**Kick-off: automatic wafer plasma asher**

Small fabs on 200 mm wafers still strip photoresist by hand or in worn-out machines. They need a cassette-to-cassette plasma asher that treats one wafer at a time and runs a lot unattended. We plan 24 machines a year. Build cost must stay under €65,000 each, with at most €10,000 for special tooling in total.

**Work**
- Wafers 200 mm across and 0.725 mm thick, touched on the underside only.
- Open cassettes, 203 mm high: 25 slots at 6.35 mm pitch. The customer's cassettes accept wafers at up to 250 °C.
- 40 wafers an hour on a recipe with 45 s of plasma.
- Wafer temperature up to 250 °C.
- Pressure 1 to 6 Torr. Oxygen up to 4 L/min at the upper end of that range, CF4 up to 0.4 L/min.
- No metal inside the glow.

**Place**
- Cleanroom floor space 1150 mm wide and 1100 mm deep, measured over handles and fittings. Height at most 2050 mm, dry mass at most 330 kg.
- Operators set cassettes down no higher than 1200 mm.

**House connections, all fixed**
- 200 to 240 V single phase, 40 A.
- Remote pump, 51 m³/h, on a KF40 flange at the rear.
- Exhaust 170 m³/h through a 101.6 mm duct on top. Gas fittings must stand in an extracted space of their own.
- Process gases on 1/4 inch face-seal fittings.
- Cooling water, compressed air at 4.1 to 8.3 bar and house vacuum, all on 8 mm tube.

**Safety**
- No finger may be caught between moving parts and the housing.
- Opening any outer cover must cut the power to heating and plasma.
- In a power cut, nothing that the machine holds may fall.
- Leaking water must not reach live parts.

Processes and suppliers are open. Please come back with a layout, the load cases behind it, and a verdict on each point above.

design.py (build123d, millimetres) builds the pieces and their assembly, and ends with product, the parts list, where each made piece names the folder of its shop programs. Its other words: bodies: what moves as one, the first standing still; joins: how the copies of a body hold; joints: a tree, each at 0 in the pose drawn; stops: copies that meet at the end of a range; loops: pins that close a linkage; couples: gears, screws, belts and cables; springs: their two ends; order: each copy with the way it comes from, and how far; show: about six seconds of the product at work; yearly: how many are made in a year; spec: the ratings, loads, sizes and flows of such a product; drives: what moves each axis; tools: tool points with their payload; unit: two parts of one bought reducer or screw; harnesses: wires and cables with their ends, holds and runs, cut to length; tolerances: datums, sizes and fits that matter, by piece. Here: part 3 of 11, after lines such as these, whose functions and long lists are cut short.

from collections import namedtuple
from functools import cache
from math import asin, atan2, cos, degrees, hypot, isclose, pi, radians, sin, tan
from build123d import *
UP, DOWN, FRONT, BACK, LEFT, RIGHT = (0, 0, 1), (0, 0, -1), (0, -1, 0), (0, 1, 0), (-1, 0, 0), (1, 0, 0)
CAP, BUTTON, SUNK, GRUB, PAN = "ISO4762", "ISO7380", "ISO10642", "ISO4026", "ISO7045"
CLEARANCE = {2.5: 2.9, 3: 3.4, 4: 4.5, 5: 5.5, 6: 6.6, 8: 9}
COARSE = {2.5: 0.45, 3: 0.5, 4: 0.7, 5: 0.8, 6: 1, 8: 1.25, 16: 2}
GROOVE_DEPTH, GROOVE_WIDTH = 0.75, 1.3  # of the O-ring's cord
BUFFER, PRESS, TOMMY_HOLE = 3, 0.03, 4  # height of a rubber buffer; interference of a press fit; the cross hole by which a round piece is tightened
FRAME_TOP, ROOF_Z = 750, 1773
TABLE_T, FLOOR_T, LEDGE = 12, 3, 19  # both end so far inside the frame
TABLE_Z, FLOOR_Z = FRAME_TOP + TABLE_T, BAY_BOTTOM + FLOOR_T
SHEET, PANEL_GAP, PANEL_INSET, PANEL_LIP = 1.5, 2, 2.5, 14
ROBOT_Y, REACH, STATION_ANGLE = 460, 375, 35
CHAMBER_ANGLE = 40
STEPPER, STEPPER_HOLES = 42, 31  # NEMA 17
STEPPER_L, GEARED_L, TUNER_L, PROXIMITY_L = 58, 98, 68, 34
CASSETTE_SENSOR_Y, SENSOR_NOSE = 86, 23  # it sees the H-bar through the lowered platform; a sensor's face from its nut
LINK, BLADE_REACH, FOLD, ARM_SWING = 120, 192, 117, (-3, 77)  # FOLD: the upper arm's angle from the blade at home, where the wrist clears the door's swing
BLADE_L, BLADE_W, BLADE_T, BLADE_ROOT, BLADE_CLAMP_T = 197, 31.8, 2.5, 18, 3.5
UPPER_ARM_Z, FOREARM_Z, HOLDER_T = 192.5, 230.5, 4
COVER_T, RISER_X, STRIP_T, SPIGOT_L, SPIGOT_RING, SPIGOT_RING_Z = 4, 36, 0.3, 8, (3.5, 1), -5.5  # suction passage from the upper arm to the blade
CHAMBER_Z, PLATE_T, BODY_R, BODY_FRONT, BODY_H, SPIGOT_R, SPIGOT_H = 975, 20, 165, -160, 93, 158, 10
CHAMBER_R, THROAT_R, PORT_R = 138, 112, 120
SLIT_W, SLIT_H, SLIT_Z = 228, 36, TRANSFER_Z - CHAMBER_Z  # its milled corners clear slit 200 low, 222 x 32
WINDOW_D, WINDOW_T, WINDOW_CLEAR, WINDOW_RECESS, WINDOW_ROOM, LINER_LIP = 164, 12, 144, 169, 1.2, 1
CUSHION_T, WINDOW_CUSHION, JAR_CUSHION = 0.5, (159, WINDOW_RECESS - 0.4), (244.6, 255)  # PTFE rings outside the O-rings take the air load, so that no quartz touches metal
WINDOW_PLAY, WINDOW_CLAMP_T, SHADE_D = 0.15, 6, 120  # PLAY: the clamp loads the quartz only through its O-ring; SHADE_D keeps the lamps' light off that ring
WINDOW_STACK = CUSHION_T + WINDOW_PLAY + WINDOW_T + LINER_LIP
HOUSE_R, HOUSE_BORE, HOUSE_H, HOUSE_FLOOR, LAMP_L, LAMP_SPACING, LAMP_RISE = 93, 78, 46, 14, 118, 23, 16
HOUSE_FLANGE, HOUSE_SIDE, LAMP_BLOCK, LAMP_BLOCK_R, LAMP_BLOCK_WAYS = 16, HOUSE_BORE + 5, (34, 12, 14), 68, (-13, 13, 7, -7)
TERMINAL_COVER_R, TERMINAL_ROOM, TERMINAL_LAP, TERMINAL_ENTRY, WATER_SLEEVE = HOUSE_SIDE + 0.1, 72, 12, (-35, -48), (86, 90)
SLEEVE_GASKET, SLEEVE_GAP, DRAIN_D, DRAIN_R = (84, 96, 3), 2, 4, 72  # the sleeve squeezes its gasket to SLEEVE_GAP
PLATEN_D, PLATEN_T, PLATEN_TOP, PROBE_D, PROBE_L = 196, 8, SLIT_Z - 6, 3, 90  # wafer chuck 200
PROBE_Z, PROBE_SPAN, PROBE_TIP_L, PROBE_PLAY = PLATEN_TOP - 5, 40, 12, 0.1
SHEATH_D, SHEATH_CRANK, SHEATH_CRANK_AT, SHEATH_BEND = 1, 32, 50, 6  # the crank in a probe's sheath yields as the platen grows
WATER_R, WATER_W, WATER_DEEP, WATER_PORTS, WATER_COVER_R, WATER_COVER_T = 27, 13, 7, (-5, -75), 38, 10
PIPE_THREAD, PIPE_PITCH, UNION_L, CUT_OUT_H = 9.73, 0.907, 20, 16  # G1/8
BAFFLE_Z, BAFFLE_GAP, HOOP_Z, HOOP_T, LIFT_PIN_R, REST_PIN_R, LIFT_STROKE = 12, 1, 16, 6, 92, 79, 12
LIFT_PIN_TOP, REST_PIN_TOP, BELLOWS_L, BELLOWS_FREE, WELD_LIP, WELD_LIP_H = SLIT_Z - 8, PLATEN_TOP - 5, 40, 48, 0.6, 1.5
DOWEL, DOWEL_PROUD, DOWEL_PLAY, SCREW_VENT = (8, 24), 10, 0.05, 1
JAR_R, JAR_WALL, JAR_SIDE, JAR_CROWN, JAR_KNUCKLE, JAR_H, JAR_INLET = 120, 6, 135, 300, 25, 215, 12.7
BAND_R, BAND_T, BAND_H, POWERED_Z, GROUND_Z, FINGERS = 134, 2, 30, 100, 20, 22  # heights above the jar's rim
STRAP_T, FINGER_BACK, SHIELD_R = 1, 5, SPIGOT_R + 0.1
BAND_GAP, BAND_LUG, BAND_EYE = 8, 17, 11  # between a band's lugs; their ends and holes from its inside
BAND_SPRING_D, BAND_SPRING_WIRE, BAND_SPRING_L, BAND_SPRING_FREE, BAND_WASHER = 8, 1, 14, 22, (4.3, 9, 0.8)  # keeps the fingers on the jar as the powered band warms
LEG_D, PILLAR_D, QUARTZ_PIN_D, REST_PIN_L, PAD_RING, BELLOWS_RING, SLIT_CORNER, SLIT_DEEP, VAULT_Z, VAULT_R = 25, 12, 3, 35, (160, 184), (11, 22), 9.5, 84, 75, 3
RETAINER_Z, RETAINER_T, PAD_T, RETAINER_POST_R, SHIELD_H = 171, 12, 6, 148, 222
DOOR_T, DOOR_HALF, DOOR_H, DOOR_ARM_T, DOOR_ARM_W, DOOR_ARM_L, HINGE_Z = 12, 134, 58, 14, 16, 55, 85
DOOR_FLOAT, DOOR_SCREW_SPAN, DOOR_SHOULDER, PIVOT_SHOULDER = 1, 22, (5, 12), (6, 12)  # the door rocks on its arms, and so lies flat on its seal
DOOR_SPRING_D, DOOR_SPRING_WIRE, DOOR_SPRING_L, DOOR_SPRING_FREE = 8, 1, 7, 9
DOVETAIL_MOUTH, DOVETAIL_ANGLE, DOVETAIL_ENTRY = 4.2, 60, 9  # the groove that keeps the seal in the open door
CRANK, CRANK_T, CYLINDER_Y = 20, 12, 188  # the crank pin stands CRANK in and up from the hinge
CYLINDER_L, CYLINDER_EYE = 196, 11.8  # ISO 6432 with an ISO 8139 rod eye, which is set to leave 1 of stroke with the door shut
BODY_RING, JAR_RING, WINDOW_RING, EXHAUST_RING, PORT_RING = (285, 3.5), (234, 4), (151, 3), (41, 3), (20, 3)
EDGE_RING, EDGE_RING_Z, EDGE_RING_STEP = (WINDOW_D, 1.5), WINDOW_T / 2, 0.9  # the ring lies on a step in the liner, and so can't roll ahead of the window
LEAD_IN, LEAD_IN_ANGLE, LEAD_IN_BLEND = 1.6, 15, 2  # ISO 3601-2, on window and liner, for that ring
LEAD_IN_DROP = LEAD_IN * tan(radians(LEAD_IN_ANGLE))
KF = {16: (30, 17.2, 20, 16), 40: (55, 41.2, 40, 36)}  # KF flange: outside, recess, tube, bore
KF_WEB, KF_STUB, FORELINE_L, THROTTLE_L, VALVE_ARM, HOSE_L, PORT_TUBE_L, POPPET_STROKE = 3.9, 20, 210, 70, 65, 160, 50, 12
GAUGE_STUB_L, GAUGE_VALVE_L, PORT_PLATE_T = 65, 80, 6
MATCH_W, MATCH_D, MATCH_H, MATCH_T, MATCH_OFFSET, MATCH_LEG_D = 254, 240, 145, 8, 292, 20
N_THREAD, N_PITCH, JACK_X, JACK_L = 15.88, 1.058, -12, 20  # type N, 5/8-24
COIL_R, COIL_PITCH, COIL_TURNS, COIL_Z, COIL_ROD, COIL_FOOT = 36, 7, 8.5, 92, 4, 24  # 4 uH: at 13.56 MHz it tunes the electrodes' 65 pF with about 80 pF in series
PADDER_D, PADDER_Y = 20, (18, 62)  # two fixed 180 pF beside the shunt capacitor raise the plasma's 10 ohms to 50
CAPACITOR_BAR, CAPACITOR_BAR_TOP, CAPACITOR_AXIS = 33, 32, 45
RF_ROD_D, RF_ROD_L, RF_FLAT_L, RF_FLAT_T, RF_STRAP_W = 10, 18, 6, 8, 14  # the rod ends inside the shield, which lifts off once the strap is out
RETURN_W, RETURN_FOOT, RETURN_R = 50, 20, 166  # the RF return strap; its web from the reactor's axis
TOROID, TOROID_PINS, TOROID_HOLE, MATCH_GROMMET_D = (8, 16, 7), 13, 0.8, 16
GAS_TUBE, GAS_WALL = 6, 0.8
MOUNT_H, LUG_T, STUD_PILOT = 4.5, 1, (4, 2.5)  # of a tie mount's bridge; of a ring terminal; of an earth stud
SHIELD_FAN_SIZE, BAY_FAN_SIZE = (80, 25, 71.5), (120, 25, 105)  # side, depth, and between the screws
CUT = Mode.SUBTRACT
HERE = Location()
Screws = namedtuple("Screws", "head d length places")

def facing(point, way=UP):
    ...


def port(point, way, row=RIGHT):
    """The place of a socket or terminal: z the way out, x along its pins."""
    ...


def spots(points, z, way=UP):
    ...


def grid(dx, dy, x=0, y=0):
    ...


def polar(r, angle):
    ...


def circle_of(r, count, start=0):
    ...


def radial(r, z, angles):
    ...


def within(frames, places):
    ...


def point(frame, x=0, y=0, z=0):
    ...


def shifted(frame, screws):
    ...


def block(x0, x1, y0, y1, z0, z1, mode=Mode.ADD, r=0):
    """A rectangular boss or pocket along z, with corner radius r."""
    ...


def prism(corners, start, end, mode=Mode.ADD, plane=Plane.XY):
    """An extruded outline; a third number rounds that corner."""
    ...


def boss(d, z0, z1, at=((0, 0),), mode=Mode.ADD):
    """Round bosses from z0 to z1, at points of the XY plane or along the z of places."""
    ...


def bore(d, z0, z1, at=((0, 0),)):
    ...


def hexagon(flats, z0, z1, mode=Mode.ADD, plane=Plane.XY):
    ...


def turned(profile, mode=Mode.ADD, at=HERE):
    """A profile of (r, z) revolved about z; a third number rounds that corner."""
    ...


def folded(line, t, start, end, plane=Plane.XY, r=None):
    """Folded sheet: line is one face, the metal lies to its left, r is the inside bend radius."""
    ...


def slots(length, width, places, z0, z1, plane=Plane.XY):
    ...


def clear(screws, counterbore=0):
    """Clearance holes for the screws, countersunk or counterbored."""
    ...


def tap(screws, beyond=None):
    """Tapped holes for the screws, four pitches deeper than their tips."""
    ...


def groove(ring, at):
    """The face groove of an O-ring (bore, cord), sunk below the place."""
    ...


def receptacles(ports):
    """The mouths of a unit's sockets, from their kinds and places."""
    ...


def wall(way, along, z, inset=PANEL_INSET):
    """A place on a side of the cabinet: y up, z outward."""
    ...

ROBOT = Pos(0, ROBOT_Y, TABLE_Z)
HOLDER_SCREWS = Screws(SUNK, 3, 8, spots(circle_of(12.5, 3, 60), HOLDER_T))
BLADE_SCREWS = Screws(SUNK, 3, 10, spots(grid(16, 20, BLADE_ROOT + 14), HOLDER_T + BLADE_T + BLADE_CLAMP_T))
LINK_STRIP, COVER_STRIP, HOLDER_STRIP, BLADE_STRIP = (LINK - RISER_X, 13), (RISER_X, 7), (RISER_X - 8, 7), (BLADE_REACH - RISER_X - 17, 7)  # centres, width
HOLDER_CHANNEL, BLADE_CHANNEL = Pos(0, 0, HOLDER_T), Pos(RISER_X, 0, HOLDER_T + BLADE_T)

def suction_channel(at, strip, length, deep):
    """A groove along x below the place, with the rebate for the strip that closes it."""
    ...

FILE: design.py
@cache
def make_blade_holder():
    with BuildPart() as holder:
        prism([(-17.5, -17.5, 17), (BLADE_ROOT + 28, -17.5, 3), (BLADE_ROOT + 28, 17.5, 3), (-17.5, 17.5, 17)], 0, HOLDER_T)
        bore(5, 0, HOLDER_T)
        turned([(3.6, 0), (7, 0), (7, 0.5), (3.6, 0.5)], CUT)
        suction_channel(HOLDER_CHANNEL, HOLDER_STRIP, RISER_X, 1.5)
        clear(HOLDER_SCREWS)
        tap(BLADE_SCREWS)
    return holder.part


@cache
def make_blade():
    with BuildPart() as blade:
        prism([(BLADE_ROOT, -BLADE_W / 2, 2), (BLADE_ROOT + BLADE_L, -BLADE_W / 2, 12), (BLADE_ROOT + BLADE_L, BLADE_W / 2, 12), (BLADE_ROOT, BLADE_W / 2, 2)], HOLDER_T, HOLDER_T + BLADE_T)
        slots(36, 20, [(BLADE_REACH, 0)], HOLDER_T + BLADE_T - 0.4, HOLDER_T + BLADE_T)  # suction pad
        suction_channel(BLADE_CHANNEL, BLADE_STRIP, BLADE_REACH - RISER_X, 1.1)
        bore(2.5, HOLDER_T, HOLDER_T + BLADE_T, [(RISER_X, 0)])
        clear(BLADE_SCREWS)
    return blade.part


@cache
def make_blade_clamp():
    with BuildPart() as clamp:
        block(BLADE_ROOT, BLADE_ROOT + 28, -BLADE_W / 2, BLADE_W / 2, HOLDER_T + BLADE_T, HOLDER_T + BLADE_T + BLADE_CLAMP_T, r=2)
        clear(BLADE_SCREWS)
    return clamp.part


# Reactor

CHAMBER = ROBOT * Rot(0, 0, CHAMBER_ANGLE) * Pos(REACH, 0, CHAMBER_Z - TABLE_Z)
EXHAUST_PORT, LIFT_PORT, GAUGE_PORT = (Pos(*polar(PORT_R, a), -PLATE_T) for a in (-90, 90, 180))
JAR_SEAT, WINDOW_SEAT, HOUSE = Pos(0, 0, BODY_H), facing((0, 0, WINDOW_STACK - PLATE_T), DOWN), Pos(0, 0, -PLATE_T - WINDOW_CLAMP_T - HOUSE_H)
WINDOW_SEAL, WINDOW, WINDOW_CLAMP = WINDOW_SEAT * Pos(0, 0, CUSHION_T), WINDOW_SEAT * Pos(0, 0, CUSHION_T + WINDOW_PLAY), Pos(0, 0, -PLATE_T)
UNDERSIDE = Rot(180, 0, 0)
LEGS, DOWELS = [*grid(0, 270, -135), *grid(0, 216, 80)], grid(0, 284, -100)  # the lamp house comes out between the far legs
LEG_L = CHAMBER_Z - PLATE_T - TABLE_Z
LAMPS = [Pos(0, k * LAMP_SPACING, HOUSE_FLOOR + LAMP_RISE) for k in (-1, 0, 1)]
LAMP_HOLDERS = within(LAMPS, [Rot(0, 0, a) * Pos(LAMP_L / 2, 0, -LAMP_RISE) for a in (0, 180)])
LIFT_POSTS, LIFT_POST_L, LIFT_PIN_L, STEM_SOCKET = grid(56, 0), 64, LIFT_PIN_TOP - HOOP_Z - 1, (5, 9)
LIFT_PLATE = LIFT_PORT * Pos(0, 0, -8 - LIFT_POST_L - 6)
ELECTRODE = JAR_SEAT * Rot(0, 0, -CHAMBER_ANGLE)  # x points away from the matching box
POWERED_BAND, GROUND_BAND, SHIELD = (ELECTRODE * Pos(0, 0, z) for z in (POWERED_Z, GROUND_Z, -SPIGOT_H))
GROUND_STRAPS = [ELECTRODE * Rot(0, 0, a) for a in (90, 180, 270)]
THERMOCOUPLES = [port((x, y, PROBE_Z), FRONT) for x, y in grid(PROBE_SPAN, 0, -SHEATH_CRANK, -BODY_R)]  # of the controller and of its limit

PROBE_WELLS, ATMOSPHERE_SWITCH = within(THERMOCOUPLES, [Pos(SHEATH_CRANK, PROBE_PLAY / 2)]), port((-45, BODY_R, SLIT_Z), BACK, DOWN)
PROBE_SCREWS = Screws(GRUB, 3, 3, spots(grid(PROBE_SPAN, 0, 0, PROBE_L - PROBE_TIP_L / 2 - BODY_R), PROBE_Z + PROBE_D / 2 + 3))
SHIELD_FAN, GLOW_SENSOR = Pos(0, 85, SHIELD_H + BAND_T), Pos(-55, 20, BAND_T - SENSOR_NOSE)
DOOR_BACK = DOOR_ARM_T / 2 + DOOR_FLOAT
HINGE_X = BODY_FRONT - DOOR_T - DOOR_BACK
HINGE = Pos(HINGE_X, 0, HINGE_Z)
DOOR_FACE = Plane(origin=(BODY_FRONT, 0, SLIT_Z), x_dir=BACK, z_dir=RIGHT).location
DOOR_ARMS = [HINGE * Pos(0, s * (DOOR_HALF - DOOR_ARM_W / 2)) for s in (-1, 1)]
HINGE_BLOCKS = [HINGE * Pos(0, s * (DOOR_HALF + 11.2)) for s in (-1, 1)]
PIVOT_FACE = PIVOT_SHOULDER[1] / 2
DOOR_CRANK = HINGE * Pos(0, CYLINDER_Y - PIVOT_FACE - CRANK_T / 2)
CRANK_PIN = HINGE * Pos(CRANK, CYLINDER_Y, CRANK)
CYLINDER_PIVOT = CRANK_PIN * Pos(0, 0, -CYLINDER_L)
BODY_SCREWS = Screws(CAP, 6, 30, spots([*grid(0, 190, -140), *grid(0, 300, -60), *[polar(156, a) for a in (-62, -20, 20, 62)]], -PLATE_T, DOWN))
LEG_FOOT_SCREWS = Screws(CAP, 8, 25, spots(LEGS, FRAME_TOP - CHAMBER_Z, DOWN))
HOUSE_SCREWS = Screws(CAP, 4, 30, spots(circle_of(HOUSE_R - 4.5, 3, 15), -PLATE_T - WINDOW_CLAMP_T - HOUSE_FLANGE, DOWN))
WINDOW_CLAMP_SCREWS = Screws(SUNK, 3, 12, spots(circle_of(HOUSE_R - 4.5, 6, 45), -WINDOW_CLAMP_T, DOWN))
LAMP_BLOCKS = [port((*polar(LAMP_BLOCK_R, 43 * s - 90), 0), DOWN, (*polar(1, 133 * s - 90), 0)) for s in (1, -1)]  # live and neutral; x points at their holders
LAMP_BLOCK_SCREWS = Screws(CAP, 4, 20, [Pos(0, 0, LAMP_BLOCK[2])])
TERMINAL_COVER_SCREWS = Screws(BUTTON, 4, 8, radial(TERMINAL_COVER_R + SHEET, TERMINAL_LAP / 2, (55, 145, 235, 325)))
LAMP_HOLDER_SCREWS = Screws(CAP, 3, 20, spots([(5.5, 0)], -HOUSE_FLOOR, DOWN))
LAMP_TERMINAL = facing((-1.5, 0, -HOUSE_FLOOR - 6), DOWN)
WATER_UNIONS = spots([polar(WATER_R, a) for a in WATER_PORTS], -WATER_COVER_T, DOWN)
CUT_OUT_STUD, HOUSE_EARTH = Screws(CAP, 4, 6, [port((0, -66, 0), DOWN)]), port((0, 66, 0), DOWN, LEFT)
EARTH_SCREWS = Screws(CAP, 5, 8, [Pos(0, 0, LUG_T)])
BAFFLE_SCREWS = Screws(SUNK, 4, 16, spots(circle_of(90, 3, 60), BAFFLE_Z))
EXHAUST_SCREWS = Screws(CAP, 5, 20, spots(grid(66, 22), -10, DOWN))
GAUGE_SCREWS = Screws(CAP, 4, 16, spots(circle_of(20, 4, 45), -8, DOWN))
LIFT_PLATE_SCREWS = Screws(CAP, 5, 16, spots(LIFT_POSTS, 0, DOWN))
LIFT_CYLINDER_SCREWS = Screws(CAP, 4, 16, spots(grid(20, 20), 6))
RETAINER_STUDS = Screws(GRUB, 6, 20, spots(circle_of(RETAINER_POST_R, 4), BODY_H + 12))
RETAINER_SCREWS = Screws(CAP, 6, 25, spots(circle_of(RETAINER_POST_R, 4), RETAINER_T))
STRAP_SCREWS = Screws(BUTTON, 4, 8, spots([(JAR_R + 26, 0)], STRAP_T))
BAND_LUGS = [band * facing((r + BAND_EYE, -BAND_GAP / 2 - BAND_T, BAND_H / 2), FRONT) for band, r in ((GROUND_BAND, JAR_R), (POWERED_BAND, BAND_R))]
BAND_SCREWS, BAND_SPRING_SCREWS = Screws(CAP, 4, 16, BAND_LUGS[:1]), Screws(CAP, 4, 35, [BAND_LUGS[1] * Pos(0, 0, BAND_SPRING_L + BAND_WASHER[2])])
SHIELD_SCREWS = Screws(BUTTON, 4, 8, radial(SHIELD_R + SHEET, SPIGOT_H / 2, [CHAMBER_ANGLE + 45 * (k - 0.5) for k in range(8)]))
FAN_SCREWS, BAY_FAN_SCREWS = (Screws(CAP, 4, 35, spots(grid(span, span), deep)) for _, deep, span in (SHIELD_FAN_SIZE, BAY_FAN_SIZE))
DOOR_SCREWS = Screws(CAP, 4, 6, [facing((DOOR_BACK, *spot), LEFT) for spot in grid(0, DOOR_SCREW_SPAN, 0, SLIT_Z - HINGE_Z)])
DOOR_JACK_SCREWS = Screws(GRUB, 5, 12, [facing((DOOR_BACK - 12, 0, SLIT_Z - HINGE_Z), LEFT)])
DOOR_SPRINGS = within(DOOR_SCREWS.places, [Pos(0, 0, DOOR_SHOULDER[1] - DOOR_SPRING_L)])
HINGE_SCREWS = Screws(CAP, 4, 30, [facing((-2, 0, z), LEFT) for z in (-13, -27)])
CYLINDER_BRACKET_SCREWS = Screws(CAP, 5, 16, [facing((HINGE_X + CRANK + x, BODY_R + 6, -PLATE_T / 2), BACK) for x in (20, 45)])
PIVOT_SCREWS = Screws(CAP, 5, 9.5, [facing((0, -PIVOT_FACE, 0), BACK)])


def thread_relief(d):
    """Diameter and width of the groove between a stud's thread and its shoulder."""
    return round(d - 1.4 * COARSE[d], 1), {4: 1.6, 5: 1.6, 6: 2, 8: 2.5}[d]


def stud_profile(d, length):
    root, width = thread_relief(d)
    return [(0, -length), (d / 2 - 0.5, -length), (d / 2, 0.5 - length), (d / 2, -width), (root / 2, -width), (root / 2, 0)]


def stud(d, places):
    """The threaded ends of pillars, which screw in below these places."""
    return Screws(CAP, d, 1.5 * d, places)


LEG_STUDS = stud(8, spots(LEGS, -PLATE_T, DOWN))
LIFT_STUDS = Screws(CAP, 5, 16, spots(LIFT_POSTS, -8, DOWN))


@cache
def make_stud_pillar(d, length, screw, reach):
    with BuildPart() as pillar:
        turned([*stud_profile(screw, reach), (d / 2, 0), (d / 2, length), (0, length)])
        bore(screw, length - 3 * screw, length)
        bore(TOMMY_HOLE, -d, d, [facing((0, 0, length / 2), RIGHT)])
    return pillar.part


def chamber_outline(z0, z1):
    with BuildSketch(Plane.XY.offset(z0)) as outline:
        with BuildLine():
            FilletPolyline((0, BODY_R), (BODY_FRONT, BODY_R), (BODY_FRONT, -BODY_R), (0, -BODY_R), radius=3)
            ThreePointArc((0, -BODY_R), (BODY_R, 0), (0, BODY_R))
        make_face()
    extrude(outline.sketch, z1 - z0, dir=UP)


@cache
def make_chamber_plate():
    with BuildPart() as plate:
        chamber_outline(-PLATE_T, 0)
        bore(WINDOW_CLEAR, -PLATE_T, 0)
        bore(WINDOW_RECESS, 0, WINDOW_STACK, [WINDOW_SEAT])
        groove(WINDOW_RING, WINDOW_SEAL)
        groove(BODY_RING, HERE)
        for place, d, screws in ((EXHAUST_PORT, 35, EXHAUST_SCREWS), (LIFT_PORT, 10, LIFT_STUDS), (GAUGE_PORT, KF[16][3], GAUGE_SCREWS)):
            bore(d, 0, PLATE_T, [place])
            tap(shifted(place, screws))
        for screws in (HOUSE_SCREWS, shifted(WINDOW_CLAMP, WINDOW_CLAMP_SCREWS), BAFFLE_SCREWS, CYLINDER_BRACKET_SCREWS):
            tap(screws)
        tap(LEG_STUDS, 4)
        clear(BODY_SCREWS)
        bore(DOWEL[0] - PRESS, -PLATE_T, 0, DOWELS)
    return plate.part


@cache
def make_chamber_body():
    """Its spigot and the shoulder round it are masked in anodising: ground straps, shield and RF return strap lie on bare metal."""
    with BuildPart() as body:
        chamber_outline(0, BODY_H - SPIGOT_H)
        boss(2 * SPIGOT_R, BODY_H - SPIGOT_H, BODY_H)
        turned([(0, 0), (CHAMBER_R, 0), (CHAMBER_R, VAULT_Z, VAULT_R), (THROAT_R, VAULT_Z), (THROAT_R, BODY_H), (0, BODY_H)], CUT)
        with BuildSketch(Plane(DOOR_FACE)):
            RectangleRounded(SLIT_W, SLIT_H, SLIT_CORNER)
        extrude(amount=SLIT_DEEP, mode=CUT)
        bore(JAR_CUSHION[1] + 0.4, -CUSHION_T, 0, [JAR_SEAT])
        groove(JAR_RING, JAR_SEAT)
        bore(8, -13, 0, [*THERMOCOUPLES, ATMOSPHERE_SWITCH])
        bore(4, -38, 0, [*THERMOCOUPLES, ATMOSPHERE_SWITCH])
        bore(DOWEL[0] + DOWEL_PLAY, 0, DOWEL_PROUD + 2, DOWELS)
        tap(BODY_SCREWS)
        tap(RETAINER_STUDS)
        tap(shifted(SHIELD, SHIELD_SCREWS))
        tap(shifted(CHAMBER.inverse() * MATCH, RETURN_SCREWS))
        for place in GROUND_STRAPS:
            tap(shifted(place, STRAP_SCREWS))
        for place in HINGE_BLOCKS:
            tap(shifted(place, HINGE_SCREWS))
    return body.part


@cache
def make_lamp_window():
    """Both ends have the lead-in for the edge ring, so that it goes in either way up."""
    r = WINDOW_D / 2
    with BuildPart() as window:
        turned([(0, 0), (r - LEAD_IN_DROP, 0), (r, LEAD_IN, LEAD_IN_BLEND), (r, WINDOW_T - LEAD_IN, LEAD_IN_BLEND), (r - LEAD_IN_DROP, WINDOW_T), (0, WINDOW_T)])
    return window.part


@cache
def make_window_liner():
    inside, outside, top = WINDOW_D / 2 + WINDOW_ROOM, WINDOW_RECESS / 2 - 0.1, WINDOW_T + LINER_LIP
    neck, step = inside - EDGE_RING_STEP, EDGE_RING_Z + EDGE_RING[1] / 2
    with BuildPart() as liner:
        turned([(inside + LEAD_IN_DROP, 0), (outside, 0), (outside, top), (HOUSE_BORE, top), (HOUSE_BORE, WINDOW_T),
                (neck, WINDOW_T), (neck, step), (inside, step), (inside, LEAD_IN, LEAD_IN_BLEND)])
    return liner.part


@cache
def make_window_clamp():
    """Keeps the window sealed while the lamp house is off, and shades the seal."""
    land, inside = LINER_LIP - CUSHION_T, SHADE_D / 2
    with BuildPart() as clamp:
        turned([(inside, -WINDOW_CLAMP_T), (HOUSE_R, -WINDOW_CLAMP_T), (HOUSE_R, 0), (HOUSE_BORE - 1, 0), (HOUSE_BORE - 1, land), (inside, land)])
        clear(WINDOW_CLAMP_SCREWS)
        clear(shifted(WINDOW_CLAMP.inverse(), HOUSE_SCREWS))
    return clamp.part


@cache
def make_lamp_house():  # polished inside as the reflector
    with BuildPart() as house:
        turned([(0, 0), (HOUSE_SIDE, 0), (HOUSE_SIDE, HOUSE_H - HOUSE_FLANGE), (HOUSE_R, HOUSE_H - HOUSE_FLANGE), (HOUSE_R, HOUSE_H), (HOUSE_BORE, HOUSE_H), (HOUSE_BORE, HOUSE_FLOOR, 2), (0, HOUSE_FLOOR)])
        with BuildSketch() as channel:  # for the cooling water
            with BuildLine(mode=Mode.PRIVATE) as course:
                CenterArc((0, 0), WATER_R, WATER_PORTS[0], 360 + WATER_PORTS[1] - WATER_PORTS[0])
            SlotArc(course.edge(), WATER_W)
        extrude(channel.sketch, WATER_DEEP, dir=UP, mode=CUT)
        clear(shifted(HOUSE.inverse(), HOUSE_SCREWS))
        for screws in (CUT_OUT_STUD, TERMINAL_COVER_SCREWS, shifted(HOUSE_EARTH, EARTH_SCREWS), *[shifted(place, LAMP_BLOCK_SCREWS) for place in LAMP_BLOCKS]):
            tap(screws)
        for place in LAMP_HOLDERS:
            clear(shifted(place, LAMP_HOLDER_SCREWS))
            bore(6.5, -HOUSE_FLOOR - 6, 0, [place * LAMP_TERMINAL])
    return house.part


@cache
def make_water_cover():
    """TIG welded all round to the bare lamp house, and tested at 10 bar."""
    with BuildPart() as cover:
        boss(2 * WATER_COVER_R, -WATER_COVER_T, 0)
        bore(PIPE_THREAD, -WATER_COVER_T, 0, WATER_UNIONS)
    return cover.part


@cache
def make_water_union():
    with BuildPart() as union:
        turned([(3, -6), (PIPE_THREAD / 2, -6), (PIPE_THREAD / 2, 0), (6.5, 0), (6.5, UNION_L), (3, UNION_L)])
        hexagon(14, 0, 7)
        bore(6, 0, 7)
    return union.part


@cache
def make_thermal_cut_out():
    with BuildPart() as cut_out:
        boss(CUT_OUT_STUD.d, -CUT_OUT_STUD.length, 0)
        hexagon(17, 0, 4)
        boss(16, 4, CUT_OUT_H)
    return cut_out.part


@cache
def make_heating_lamp():
    with BuildPart() as lamp:
        end = [(0, LAMP_L / 2), (3.5, LAMP_L / 2), (3.5, LAMP_L / 2 - 12), (5.5, LAMP_L / 2 - 16)]
        turned(end + [(r, -z) for r, z in end[::-1]], at=facing((0, 0, 0), RIGHT))
    return lamp.part


@cache
def make_lamp_holder():
    with BuildPart() as holder:
        block(-5, 10, -7, 7, 0, LAMP_RISE + 7, r=2)
        boss(6, -HOUSE_FLOOR - 6, 0, [LAMP_TERMINAL])
        bore(7.05, -5, 0, [facing((0, 0, LAMP_RISE), RIGHT)])
        tap(LAMP_HOLDER_SCREWS, 1)
    return holder.part


@cache
def make_lamp_terminal_block():
    w, d, h = LAMP_BLOCK
    with BuildPart() as terminals:
        block(-w / 2, w / 2, -d / 2, d / 2, 0, h, r=2)
        bore(3.5, 4, h, [(x, 0) for x in LAMP_BLOCK_WAYS])
        clear(LAMP_BLOCK_SCREWS)
    return terminals.part


@cache
def make_terminal_cover():
    """With its floor and the water sleeve it shuts the lamps' mains in; the water cover's weld and unions lie inside the sleeve, which is open below."""
    r = TERMINAL_COVER_R
    with BuildPart() as cover:
        turned([(r, -TERMINAL_ROOM), (r + SHEET, -TERMINAL_ROOM), (r + SHEET, TERMINAL_LAP), (r, TERMINAL_LAP)])
        clear(TERMINAL_COVER_SCREWS)
    return cover.part


@cache
def make_terminal_cover_floor():
    with BuildPart() as floor:
        with BuildSketch():
            Circle(TERMINAL_COVER_R + SHEET)
            Circle(WATER_SLEEVE[0] / 2, mode=CUT)
            with Locations(TERMINAL_ENTRY):
                Circle(MATCH_GROMMET_D / 2, mode=CUT)
            with PolarLocations(DRAIN_R, 4):
                Circle(DRAIN_D / 2, mode=CUT)
        extrude(amount=SHEET)
    return floor.part


@cache
def make_thermocouple():
    with BuildPart() as probe:
        boss(8, -8, 28)
        hexagon(14, 0, 8)
        bore(SHEATH_D, -8, 0)
    return probe.part


@cache
def make_thermocouple_sheath():
    """It goes through the wall straight, and is cranked by hand to its well."""
    with BuildPart() as sheath:
        with BuildLine(Plane.XZ) as centre:
            FilletPolyline((0, 0), (0, -SHEATH_CRANK_AT), (SHEATH_CRANK, -SHEATH_CRANK_AT), (SHEATH_CRANK, PROBE_TIP_L - PROBE_L), radius=SHEATH_BEND)
        with BuildSketch() as section:
            Circle(SHEATH_D / 2)
        sweep(section.sketch, centre.wire())
        boss(PROBE_D, -PROBE_L, PROBE_TIP_L - PROBE_L, [(SHEATH_CRANK, 0)])
    return sheath.part


ATMOSPHERE_LEAD = facing((20, 0, 28), RIGHT)


@cache
def make_atmosphere_switch():
    with BuildPart() as switch:
        turned([(0, 0), (1.5, 0), (1.5, -8), (4, -8), (4, 8), (13, 8), (13, 38, 2), (0, 38)])
        hexagon(14, 0, 8)
        boss(8, -10, 0, [ATMOSPHERE_LEAD])
    return switch.part


@cache
def make_baffle_ring():
    """Its gap to the wall is smaller than the exhaust port, so that the pump draws all round the wafer."""
    edge = CHAMBER_R - BAFFLE_GAP
    with BuildPart() as baffle:
        turned([(WINDOW_CLEAR / 2, 0), (97, 0), (97, BAFFLE_Z - 3), (edge, BAFFLE_Z - 3), (edge, BAFFLE_Z), (WINDOW_CLEAR / 2, BAFFLE_Z)])
        bore(10, 0, BAFFLE_Z, [point(LIFT_PORT)[:2]])
        bore(QUARTZ_PIN_D + 0.1, REST_PIN_TOP - REST_PIN_L, BAFFLE_Z, circle_of(REST_PIN_R, 3, 30))
        clear(BAFFLE_SCREWS)
    return baffle.part


@cache
def make_platen():
    """Takes the lamps' light, and spreads its heat under the whole wafer; it grows freely on the rest pins, in radial slots."""
    foot = PLATEN_TOP - PLATEN_T
    with BuildPart() as platen:
        boss(PLATEN_D, foot, PLATEN_TOP)
        bore(QUARTZ_PIN_D + 2, foot, PLATEN_TOP, circle_of(LIFT_PIN_R, 3))
        slots(QUARTZ_PIN_D + 3, QUARTZ_PIN_D + 0.2, [Rot(0, 0, a) * Pos(REST_PIN_R, 0) for a in range(30, 360, 120)], foot, REST_PIN_TOP)
        bore(PROBE_D + PROBE_PLAY, -PROBE_L - 2, 0, PROBE_WELLS)  # masked in anodising
        bore(PROBE_SCREWS.d, foot, PLATEN_TOP, [point(place)[:2] for place in PROBE_SCREWS.places])
    return platen.part


HOOP_SCREWS = Screws(SUNK, 4, 12, spots([point(LIFT_PORT)[:2]], HOOP_Z + HOOP_T))


@cache
def make_lift_hoop():
    top = HOOP_Z + HOOP_T
    with BuildPart() as hoop:
        with BuildSketch(Plane.XY.offset(HOOP_Z)) as outline:
            Circle(LIFT_PIN_R + 6)
            with Locations((0, PORT_R - 20)):
                SlotCenterToCenter(40, 18, rotation=90)
            fillet(outline.vertices().filter_by_position(Axis.Y, LIFT_PIN_R, LIFT_PIN_R + 6), 6)
            Circle(LIFT_PIN_R - 6, mode=CUT)
        extrude(amount=HOOP_T)
        bore(QUARTZ_PIN_D + 0.1, HOOP_Z + 1, top, circle_of(LIFT_PIN_R, 3))
        clear(HOOP_SCREWS)
    return hoop.part


@cache
def make_quartz_pin(length):
    with BuildPart() as pin:
        boss(QUARTZ_PIN_D, 0, length)
    return pin.part


@cache
def make_lift_flange():
    lip = BELLOWS_RING[1] / 2
    with BuildPart() as flange:
        block(-37, 37, -18, 18, -8, 0, r=10)
        bore(10, -8, 0)
        for inside, outside in ((0, lip - WELD_LIP), (lip, lip + 3.5)):  # leaves a thin lip, to which the bellows is edge welded
            turned([(inside, -8), (outside, -8), (outside, WELD_LIP_H - 8), (inside, WELD_LIP_H - 8)], CUT)
        groove(PORT_RING, HERE)
        clear(LIFT_STUDS)
    return flange.part


@cache
def make_lift_stem():
    foot = -8 - BELLOWS_L
    with BuildPart() as stem:
        turned([(0, foot - 10), (12, foot - 10), (12, foot), (4, foot), (4, PLATE_T + HOOP_Z), (0, PLATE_T + HOOP_Z)])
        bore(STEM_SOCKET[0], foot - 10, foot - 10 + STEM_SOCKET[1])
        turned([(0, 4.8), (TOMMY_HOLE / 2, 6), (TOMMY_HOLE / 2, 13), (0, 13)], CUT, facing((0, 0, foot - 5), BACK))
        tap(shifted(LIFT_PORT.inverse(), HOOP_SCREWS))
    return stem.part


@cache
def make_lift_plate():
    with BuildPart() as plate:
        block(-37, 37, -18, 18, 0, 6, r=10)
        bore(10, 0, 6)
        clear(LIFT_PLATE_SCREWS)
        clear(LIFT_CYLINDER_SCREWS)
    return plate.part


LIFT_AIR, LIFT_REEDS = [facing((-30, 10, z), LEFT) for z in (-12, -33)], facing((0, 18.5, -36), DOWN)


@cache
def make_lift_cylinder():
    with BuildPart() as cylinder:
        block(-16, 16, -16, 16, -40, 0, r=4)
        bore(8.06, -12, 0)
        bore(20, -20 - LIFT_STROKE, -12)
        boss(9, -16, 0, LIFT_AIR)
        block(-2.5, 2.5, 16, 21, -36, -6)  # reed switches
        tap(LIFT_CYLINDER_SCREWS, 1)
    return cylinder.part


STEM_FOOT = LIFT_POST_L + 6 - BELLOWS_L - 10
ROD_SHOULDER, ROD_TIP = STEM_FOOT - 4, STEM_FOOT + 6


@cache
def make_lift_rod():
    foot = -20 - LIFT_STROKE
    with BuildPart() as rod:
        turned([(0, foot), (9.97, foot), (9.97, foot + 8), (4, foot + 8), (4, ROD_SHOULDER), (2.5, ROD_SHOULDER), (2.5, ROD_TIP), (0, ROD_TIP)])
    return rod.part


JAR_LEAN = degrees(asin((JAR_R - JAR_KNUCKLE) / (JAR_CROWN - JAR_KNUCKLE)))
JAR_FLANGE, JAR_INLET_WALL = [(JAR_R + 6, 0), (JAR_R + 6, 7), (JAR_R, 13)], 2


def jar_head(inset, neck):
    """Knuckle and crown of the dished head, inset from the outside, as far as the neck's radius: the start, then the middle and end of each arc."""
    centre, top = JAR_SIDE - (JAR_CROWN - JAR_KNUCKLE) * cos(radians(JAR_LEAN)), 90 - degrees(asin(neck / (JAR_CROWN - inset)))
    knuckle = [point(Pos(JAR_R - JAR_KNUCKLE, JAR_SIDE), *polar(JAR_KNUCKLE - inset, a))[:2] for a in (0, 45, 90 - JAR_LEAN)]
    return knuckle + [point(Pos(0, centre), *polar(JAR_CROWN - inset, a))[:2] for a in (90 - JAR_LEAN / 2, top)]


@cache
def make_bell_jar():
    outer, inner = jar_head(0, JAR_INLET / 2), jar_head(JAR_WALL, JAR_INLET / 2 - JAR_INLET_WALL)
    with BuildPart() as jar:
        with BuildSketch(Plane.XZ):
            with BuildLine():
                Polyline(inner[0], (JAR_R - JAR_WALL, 0), *JAR_FLANGE, outer[0])
                Polyline(outer[-1], (outer[-1][0], JAR_H), (inner[-1][0], JAR_H), inner[-1])
                for head in (outer, inner):
                    ThreePointArc(*head[:3])
                    ThreePointArc(*head[2:])
            make_face()
        revolve(axis=Axis.Z)
    return jar.part


@cache
def make_retaining_ring():
    with BuildPart() as ring:
        with BuildSketch():
            Circle(SPIGOT_R - 2)
            Circle(76, mode=CUT)
            with PolarLocations(124, 8, 22.5):
                Circle(18, mode=CUT)
        extrude(amount=RETAINER_T)
        clear(RETAINER_SCREWS)
    return ring.part


def split_band(r):
    """A rolled band with two lugs for its clamp screw."""
    with BuildSketch() as section:
        Circle(r + BAND_T)
        Rectangle(r + BAND_LUG, BAND_GAP + 2 * BAND_T, align=(Align.MIN, Align.CENTER))
        fillet(section.vertices().filter_by_position(Axis.X, r, r + 5), BAND_T)
        Circle(r, mode=CUT)
        Rectangle(r + BAND_LUG + 1, BAND_GAP, align=(Align.MIN, Align.CENTER), mode=CUT)
        fillet([v for v in section.vertices().filter_by_position(Axis.X, r - 1, r) if abs(v.Y) < BAND_GAP], 2 * BAND_T)
    extrude(section.sketch, BAND_H)
    bore(CLEARANCE[BAND_SCREWS.d], -BAND_GAP, BAND_GAP, [facing((r + BAND_EYE, 0, BAND_H / 2), FRONT)])


@cache
def make_ground_band():
    with BuildPart() as band:
        split_band(JAR_R)
    return band.part


RF_STUD, RF_NUT_H = Screws(CAP, 4, 7, [facing((-BAND_R - BAND_T, 0, BAND_H / 2), LEFT)]), 3.2


@cache
def make_powered_band():
    with BuildPart() as band:
        split_band(BAND_R)
        clear(RF_STUD)
    return band.part


@cache
def make_electrode_finger():
    foot = BAND_R - 0.18
    with BuildPart() as finger:
        folded([(JAR_R, 4), (JAR_R, -FINGER_BACK), (foot, -FINGER_BACK), (foot, 7)], STRAP_T, 0, BAND_H)
    return finger.part


@cache
def make_ground_strap():
    with BuildPart() as strap:
        folded([(JAR_R + BAND_T, GROUND_Z + 22), (JAR_R + BAND_T, GROUND_Z - 3), (JAR_R + 15, 0), (JAR_R + 33, 0)], STRAP_T, -12, 12, Plane.XZ)
        clear(STRAP_SCREWS)
    return strap.part


@cache
def make_rf_shield():
    r = SHIELD_R
    with BuildPart() as shield:
        turned([(r, 0), (r + SHEET, 0), (r + SHEET, SHIELD_H), (r, SHIELD_H)])
        bore(8, -3, 3, [place for z in (30, 45, 60) for place in radial(r, z, range(5, 360, 10))])
        bore(36, -6, 3, radial(r, SPIGOT_H + POWERED_Z + BAND_H / 2, [180]))
        clear(SHIELD_SCREWS)
    return shield.part


@cache
def make_shield_lid():
    fan = SHIELD_FAN * Pos(0, 0, -SHIELD_H)
    with BuildPart() as lid:
        with BuildSketch():
            Circle(SHIELD_R + SHEET)
            Circle(16, mode=CUT)
            with Locations(point(fan)[:2]):
                with GridLocations(11, 11, 6, 6):
                    Circle(3.75, mode=CUT)
        extrude(amount=BAND_T)
        clear(shifted(fan, FAN_SCREWS))
        bore(8.5, 0, PROXIMITY_L, [GLOW_SENSOR])
    return lid.part


@cache
def make_fan(side, deep, span):
    throat, hub = side / 2 - 2, side / 5
    with BuildPart() as fan:
        with BuildSketch():
            RectangleRounded(side, side, 4)
            Circle(throat, mode=CUT)
            Circle(hub)
            with PolarLocations((throat + hub) / 2, 7):
                Rectangle(throat - hub + 4.5, 2, rotation=20)
        extrude(amount=deep)
        bore(CLEARANCE[FAN_SCREWS.d], 0, deep, grid(span, span))
    return fan.part


@cache
def make_jar_coupling():
    with BuildPart() as coupling:
        turned([(JAR_INLET / 2, -15), (11, -15), (11, 4), (8, 4), (8, 25), (GAS_TUBE / 2, 25), (GAS_TUBE / 2, 10), (2.3, 10), (2.3, 0), (JAR_INLET / 2, 0)])
    return coupling.part


# Door

DOOR_SEAL = SLIT_W + 8, SLIT_H + 8, SLIT_CORNER + 4, 5  # width, height and corner of its centre line, cord
DOVETAIL_DEEP = DOOR_SEAL[3] * GROOVE_DEPTH
DOVETAIL_FLOOR = DOVETAIL_MOUTH + 2 * DOVETAIL_DEEP / tan(radians(DOVETAIL_ANGLE))


def seal_course():
    with BuildSketch(mode=Mode.PRIVATE) as centre:
        RectangleRounded(*DOOR_SEAL[:3])
    return centre.wire()


@cache
def make_door():
    run = DOOR_SEAL[1] / 2
    with BuildPart() as door:
        block(-DOOR_HALF, DOOR_HALF, -DOOR_H / 2, DOOR_H / 2, -DOOR_T, 0, r=4)
        with BuildSketch(Plane.YZ):
            with Locations((run, -DOVETAIL_DEEP / 2)):
                Trapezoid(DOVETAIL_FLOOR, DOVETAIL_DEEP, DOVETAIL_ANGLE)
        sweep(path=seal_course(), mode=CUT)
        bore(DOVETAIL_ENTRY, -DOVETAIL_DEEP, 0, [(0, run)])  # lets the cutter in, and a pick under the seal
        for place in DOOR_ARMS:
            tap(shifted(DOOR_FACE.inverse() * place, DOOR_SCREWS))
    return door.part


@cache
def make_door_seal():
    _, h, _, cord = DOOR_SEAL
    with BuildPart() as seal:
        with BuildSketch(Plane.YZ):
            with Locations((h / 2, 0)):
                Circle(cord / 2)
        sweep(path=seal_course())
    return seal.part


CROSS_PIN = facing((0, 0, 0), RIGHT)


@cache
def make_door_arm():
    half = DOOR_ARM_T / 2
    with BuildPart() as arm:
        prism([(-half, -DOOR_ARM_L), (half, -DOOR_ARM_L), (half, 8, 5), (-half, 8, 5)], -DOOR_ARM_W / 2, DOOR_ARM_W / 2, plane=Plane.XZ)
        bore(8, -DOOR_ARM_W, DOOR_ARM_W, [facing((0, 0, 0), BACK)])
        bore(3, -half, half, [CROSS_PIN])
        bore(CLEARANCE[DOOR_SHOULDER[0]], 0, DOOR_ARM_T, DOOR_SCREWS.places)
        bore(DOOR_SPRING_D + 2, 0, DOOR_ARM_T, DOOR_SPRINGS)
        bore(DOOR_JACK_SCREWS.d, -DOOR_ARM_T, DOOR_ARM_T, DOOR_JACK_SCREWS.places)
    return arm.part


@cache
def make_hinge_block():
    face = BODY_FRONT - HINGE_X
    with BuildPart() as hinge:
        prism([(-9, -34, 3), (face, -34), (face, 9), (-9, 9, 7)], -10, 10, plane=Plane.XZ)
        bore(10, -10, 10, [facing((0, 0, 0), BACK)])
        clear(HINGE_SCREWS, 7)
    return hinge.part


@cache
def make_hinge_bush():
    with BuildPart() as bush:
        turned([(4.03, -10), (5, -10), (5, 0), (7.5, 0), (7.5, 1), (4.03, 1)])
    return bush.part


@cache
def make_door_shaft():
    with BuildPart() as shaft:
        boss(8, -DOOR_HALF - 22, CYLINDER_Y - PIVOT_FACE, [facing((0, 0, 0), BACK)])
        chamfer(shaft.edges().filter_by(GeomType.CIRCLE), 0.5)
        bore(3, -4, 4, [HINGE.inverse() * place * CROSS_PIN for place in (*DOOR_ARMS, DOOR_CRANK)])
    return shaft.part


@cache
def make_door_crank():
    with BuildPart() as crank:
        with BuildSketch(Plane.XZ):
            SlotCenterPoint((CRANK / 2, CRANK / 2), (CRANK, CRANK), 16)
        extrude(amount=CRANK_T / 2, both=True)
        bore(8, -CRANK_T, CRANK_T, [facing((0, 0, 0), BACK)])
        bore(PIVOT_SCREWS.d, -CRANK_T, CRANK_T, [facing((CRANK, 0, CRANK), BACK)])
        bore(3, -15, 15, [CROSS_PIN])
    return crank.part


@cache
def make_cylinder_bracket():
    top, face = CYLINDER_L - CRANK - HINGE_Z, CYLINDER_Y - BODY_R
    with BuildPart() as bracket:
        prism([(-10, -10, 8), (12, -10, 8), (54, top - PLATE_T, 5), (54, top, 3), (-10, top, 3)], face - 6, face, plane=Plane.XZ)
        boss(14, PIVOT_FACE, face - 6, [facing((0, 0, 0), FRONT)])
        tap(PIVOT_SCREWS)
        clear(shifted(CYLINDER_PIVOT.inverse(), CYLINDER_BRACKET_SCREWS))
    return bracket.part


DOOR_AIR, DOOR_REEDS = [facing((-22, 0, z), LEFT) for z in (20, 94)], facing((0, 15, 37), BACK)


@cache
def make_door_cylinder():
    with BuildPart() as cylinder:
        turned([(0, 10), (10, 10), (10, 102), (8, 102), (8, 118), (3.03, 118), (3.03, 82), (8, 82), (8, 74 - 2 * CRANK), (0, 74 - 2 * CRANK)])
        prism([(-8, -8, 7), (8, -8, 7), (8, 10), (-8, 10)], -CYLINDER_EYE / 2, CYLINDER_EYE / 2, plane=Plane.XZ)
        bore(6.02, -CYLINDER_EYE, CYLINDER_EYE, [facing((0, 0, 0), BACK)])
        boss(8, -13, 0, DOOR_AIR)
        block(-3, 3, 9, 15, 32, 84)  # reed switches
    return cylinder.part


@cache
def make_door_rod():
    piston = 82 - CYLINDER_L
    with BuildPart() as rod:
        turned([(0, piston - 8), (7.97, piston - 8), (7.97, piston), (3, piston), (3, -33), (5, -33), (5, -18), (4, -16), (4, -8), (0, -8)])
        boss(20, -4.5, 4.5, [facing((0, 0, 0), BACK)])
        bore(6.02, -5, 5, [facing((0, 0, 0), BACK)])
    return rod.part


# Foreline and gauge

FORELINE = Pos(*point(CHAMBER * EXHAUST_PORT, z=-10 - FORELINE_L - KF_STUB))
THROTTLE = FORELINE * Pos(0, 0, -KF_WEB - THROTTLE_L / 2)

MAIN_VALVE = THROTTLE * Pos(0, 0, -THROTTLE_L / 2 - KF_WEB - VALVE_ARM)
HOSE = MAIN_VALVE * Rot(-90, 0, 0) * Pos(0, 0, VALVE_ARM + KF_WEB)
PORT_TUBE = HOSE * Pos(0, 0, HOSE_L + KF_WEB + KF_STUB)
PUMP_PORT = wall(BACK, MAIN_VALVE.position.X, MAIN_VALVE.position.Z)
PUMP_PORT_SCREWS = Screws(BUTTON, 5, 8, spots(circle_of(39, 4, 45), -SHEET, DOWN))
KF40_JOINTS = [FORELINE * Pos(0, 0, -KF_WEB / 2), MAIN_VALVE * Pos(0, 0, VALVE_ARM + KF_WEB / 2), HOSE * Pos(0, 0, -KF_WEB / 2), HOSE * Pos(0, 0, HOSE_L + KF_WEB / 2)]
GAUGE_VALVE = CHAMBER * GAUGE_PORT * Pos(0, 0, -GAUGE_STUB_L - KF_WEB - GAUGE_VALVE_L / 2) * Rot(0, 0, 90)
HALVES = [HERE, Rot(0, 0, 180)]
FORELINE_CLAMP_SCREWS, GAUGE_CLAMP_SCREWS = (Screws(CAP, 4, 16, [facing((KF[size][0] / 2 + 10, 8, 0), BACK)]) for size in (40, 16))
THROTTLE_PORTS, MANOMETER_PORTS = {"D-sub 9": port((-80, -28, 0), FRONT)}, {"D-sub 9": port((0, 0, -121), DOWN)}
MAIN_VALVE_AIR, GAUGE_VALVE_AIR = facing((-45, 0, -45), LEFT), facing((-58, 29, 0), BACK)
KF16_JOINTS = [GAUGE_VALVE * Pos(0, 0, s * (GAUGE_VALVE_L + KF_WEB) / 2) for s in (1, -1)]


def kf_neck(size, length, at=HERE):
    """A KF flange facing +z of the place, with so much tube behind its face."""
    outside, recess, tube, inside = (d / 2 for d in KF[size])
    turned([(inside, -length), (tube, -length), (tube, -3 - (outside - tube) * tan(radians(15))), (outside, -3), (outside, 0), (recess, 0), (recess, -2.5), (inside, -2.5)], at=at)


@cache
def make_weld_flange():  # KF40
    with BuildPart() as flange:
        kf_neck(40, KF_STUB)
    return flange.part


@cache
def make_centring_ring(size):
    outside, recess, _, inside = (d / 2 for d in KF[size])
    half = [(inside, KF_WEB / 2 + 2), (recess - 0.1, KF_WEB / 2 + 2), (recess - 0.1, KF_WEB / 2), (outside - 1, KF_WEB / 2, 1.5)]
    with BuildPart() as ring:
        turned(half + [(r, -z, *rest) for r, z, *rest in half[::-1]])
    return ring.part


@cache
def make_clamp_half(size):
    screws = FORELINE_CLAMP_SCREWS if size == 40 else GAUGE_CLAMP_SCREWS
    outside, _, tube, _ = (d / 2 for d in KF[size])
    rim, slope = KF_WEB / 2 + 3, tan(radians(15))
    half = [(outside + 2, rim - 2 * slope), (tube + 2, rim + (outside - tube - 2) * slope), (tube + 2, 8.5), (outside + 6, 8.5)]
    with BuildPart() as clamp:
        turned(half + [(r, -z) for r, z in half[::-1]])
        for x in (outside + 3, -outside - 15):
            block(x, x + 12, 0, 8, -6, 6)
        split(bisect_by=Plane.XZ.offset(-1), keep=Keep.BOTTOM)
        clear(screws)
        tap(shifted(HALVES[1], screws))
    return clamp.part


@cache
def make_exhaust_flange():
    with BuildPart() as flange:
        block(-42, 42, -27, 27, -10, 0, r=14)
        bore(KF[40][3], -10, 0)
        groove(EXHAUST_RING, HERE)
        clear(EXHAUST_SCREWS)
    return flange.part


@cache
def make_pump_port_plate():
    with BuildPart() as plate:
        boss(92, 0, PORT_PLATE_T)
        bore(KF[40][2] + 0.1, 0, PORT_PLATE_T)
        tap(PUMP_PORT_SCREWS)
    return plate.part


@cache
def make_throttle_valve():
    with BuildPart() as valve:
        block(-30, 30, -30, 30, -15, 15, r=6)
        block(-115, -40, -28, 28, -22, 22, r=4)
        boss(24, 25, 45, [facing((0, 0, 0), LEFT)])
        bore(KF[40][3], -15, 15)
        for side in (HERE, UNDERSIDE):
            kf_neck(40, THROTTLE_L / 2 - 15, side * Pos(0, 0, THROTTLE_L / 2))
        bore(6.06, -25, 70, [facing((0, 0, 0), LEFT)])
        receptacles(THROTTLE_PORTS)
    return valve.part


@cache
def make_throttle_vane():
    with BuildPart() as vane:
        boss(KF[40][3] - 0.3, -0.75, 0.75)
        boss(6, -25, 70, [facing((0, 0, 0), LEFT)])
    return vane.part


@cache
def make_main_valve():
    with BuildPart() as valve:
        block(-33, 33, -33, 33, -95, 33, r=8)
        bore(52, -22, 22)
        for side in (HERE, Rot(-90, 0, 0)):
            bore(KF[40][3], 0, 33, [side])
            kf_neck(40, VALVE_ARM - 33, side * Pos(0, 0, VALVE_ARM))
        bore(10.06, -55, -22)
        bore(45, -65 - POPPET_STROKE, -55)
        boss(9, -12, 0, [MAIN_VALVE_AIR])
    return valve.part


@cache
def make_main_valve_poppet():
    with BuildPart() as poppet:
        turned([(0, -65), (22.47, -65), (22.47, -55), (5, -55), (5, 16), (22, 16), (22, 22), (0, 22)])
    return poppet.part


@cache
def make_foreline_hose():
    folds = [(r, z + dz) for z in range(KF_STUB + 2, HOSE_L - KF_STUB - 2, 8) for r, dz in ((20, 0), (25, 1), (25, 4), (20, 5))]
    with BuildPart() as hose:
        turned([(18, KF_STUB), (20, KF_STUB), *folds, (20, HOSE_L - KF_STUB), (18, HOSE_L - KF_STUB)])
        kf_neck(40, KF_STUB, UNDERSIDE)
        kf_neck(40, KF_STUB, Pos(0, 0, HOSE_L))
    return hose.part


@cache
def make_gauge_stub():  # KF16
    with BuildPart() as stub:
        boss(50, -8, 0)
        kf_neck(16, GAUGE_STUB_L - 8, UNDERSIDE * Pos(0, 0, GAUGE_STUB_L))
        bore(KF[16][3], -8, 0)
        groove(PORT_RING, HERE)
        clear(GAUGE_SCREWS)
    return stub.part


@cache
def make_gauge_valve():
    with BuildPart() as valve:
        block(-18, 18, -18, 18, -20, 20, r=3)
        boss(34, 18, 70, [facing((0, 0, 0), LEFT)])
        boss(9, -14, 0, [GAUGE_VALVE_AIR])
        bore(KF[16][3], -20, 20)
        for side in (HERE, UNDERSIDE):
            kf_neck(16, GAUGE_VALVE_L / 2 - 20, side * Pos(0, 0, GAUGE_VALVE_L / 2))
    return valve.part


@cache
def make_manometer():
    with BuildPart() as gauge:
        kf_neck(16, 30)
        turned([(0, -30), (33, -30, 4), (33, -115, 2), (0, -115)])
        block(-16, 16, -7, 7, -121, -115, r=3)
        receptacles(MANOMETER_PORTS)
    return gauge.part


# Matching network

RF_Z = CHAMBER_Z + BODY_H + POWERED_Z + BAND_H / 2
MATCH = Pos(CHAMBER.position.X - MATCH_OFFSET, CHAMBER.position.Y, RF_Z - 2 - CAPACITOR_BAR_TOP)
MATCH_LEGS, MATCH_LEG_L = grid(105, 115, -57, 22), MATCH.position.Z - MATCH_T - TABLE_Z
CAPACITOR_X = COIL_PITCH * COIL_TURNS / 2 + CAPACITOR_BAR
CAPACITORS = [Pos(s * CAPACITOR_X, 0) for s in (-1, 1)]
MATCH_MOTORS = within(CAPACITORS, [Pos(0, MATCH_D / 2, CAPACITOR_AXIS) * Rot(90, 0, 180)])
MATCH_JACK = Plane(origin=(JACK_X, MATCH_D / 2, CAPACITOR_BAR_TOP + 10), x_dir=DOWN, z_dir=BACK).location
RF_ROD_END = facing((MATCH_OFFSET - BAND_R - BAND_T - RF_ROD_L, 0, RF_Z - MATCH.position.Z), LEFT)
MATCH_FOOT_SCREWS = Screws(CAP, 6, 25, spots(MATCH_LEGS, -MATCH_T - MATCH_LEG_L - TABLE_T, DOWN))
MATCH_LEG_SCREWS = Screws(SUNK, 6, 20, spots(MATCH_LEGS, 0))
MATCH_WALL_SCREWS = Screws(CAP, 4, 16, spots([(x, (MATCH_D - MATCH_T) / 2) for x in (-80, 20, 110)], -MATCH_T, DOWN))
MATCH_COVER_SCREWS = Screws(BUTTON, 4, 8, [place for x in (-100, 100) for place in (
    facing((x, (MATCH_D - MATCH_T) / 2, MATCH_H + SHEET)), facing((x, -MATCH_D / 2 - SHEET, -MATCH_T / 2), FRONT))])
CAPACITOR_SCREWS = Screws(CAP, 4, 16, spots(grid(50, 100), -MATCH_T, DOWN))
MATCH_MOTOR_SCREWS = Screws(CAP, 3, 12, spots(grid(STEPPER_HOLES, STEPPER_HOLES), MATCH_T))
STATOR_SCREWS, WIPER_SCREWS = (Screws(CAP, 4, 8, spots([(s * CAPACITOR_BAR, 0)], CAPACITOR_BAR_TOP + STRAP_T)) for s in (1, -1))
RF_ROD_SCREWS = Screws(CAP, 4, 8, [CAPACITORS[1] * STATOR_SCREWS.places[0], RF_ROD_END * Pos(0, 0, STRAP_T)])
RF_ROD = RF_ROD_END * Pos(0, 0, -RF_ROD_L)
LINK_X, EARTH_X, STRAP_FOOT_X = CAPACITOR_BAR - CAPACITOR_X, -CAPACITOR_BAR - CAPACITOR_X, 11 - MATCH_W / 2
RF_LINK_SCREWS = Screws(CAP, 4, 8, [*spots([(LINK_X, 0), (EARTH_X, 0)], CAPACITOR_BAR_TOP + STRAP_T), facing((STRAP_FOOT_X, 0, STRAP_T))])
PADDERS = [(JACK_X, y) for y in PADDER_Y]
PADDER_SCREWS, PADDER_FOOT_SCREWS = Screws(CAP, 4, 8, [Pos(0, 0, CAPACITOR_BAR_TOP + STRAP_T)]), Screws(CAP, 4, 16, [facing((0, 0, -MATCH_T), DOWN)])
PLUG_TAIL = facing((30, 0, 18), RIGHT)
RETURN_X, RETURN_BOTTOM = MATCH_OFFSET - RETURN_R, CHAMBER_Z + BODY_H - SPIGOT_H - MATCH.position.Z
RETURN_SCREWS = Screws(BUTTON, 4, 8, [place for z, way in ((RETURN_BOTTOM + STRAP_T, UP), (-MATCH_T - STRAP_T, DOWN))
                                      for place in spots(grid(0, RETURN_W - 20, RETURN_X - RETURN_FOOT + 7), z, way)])
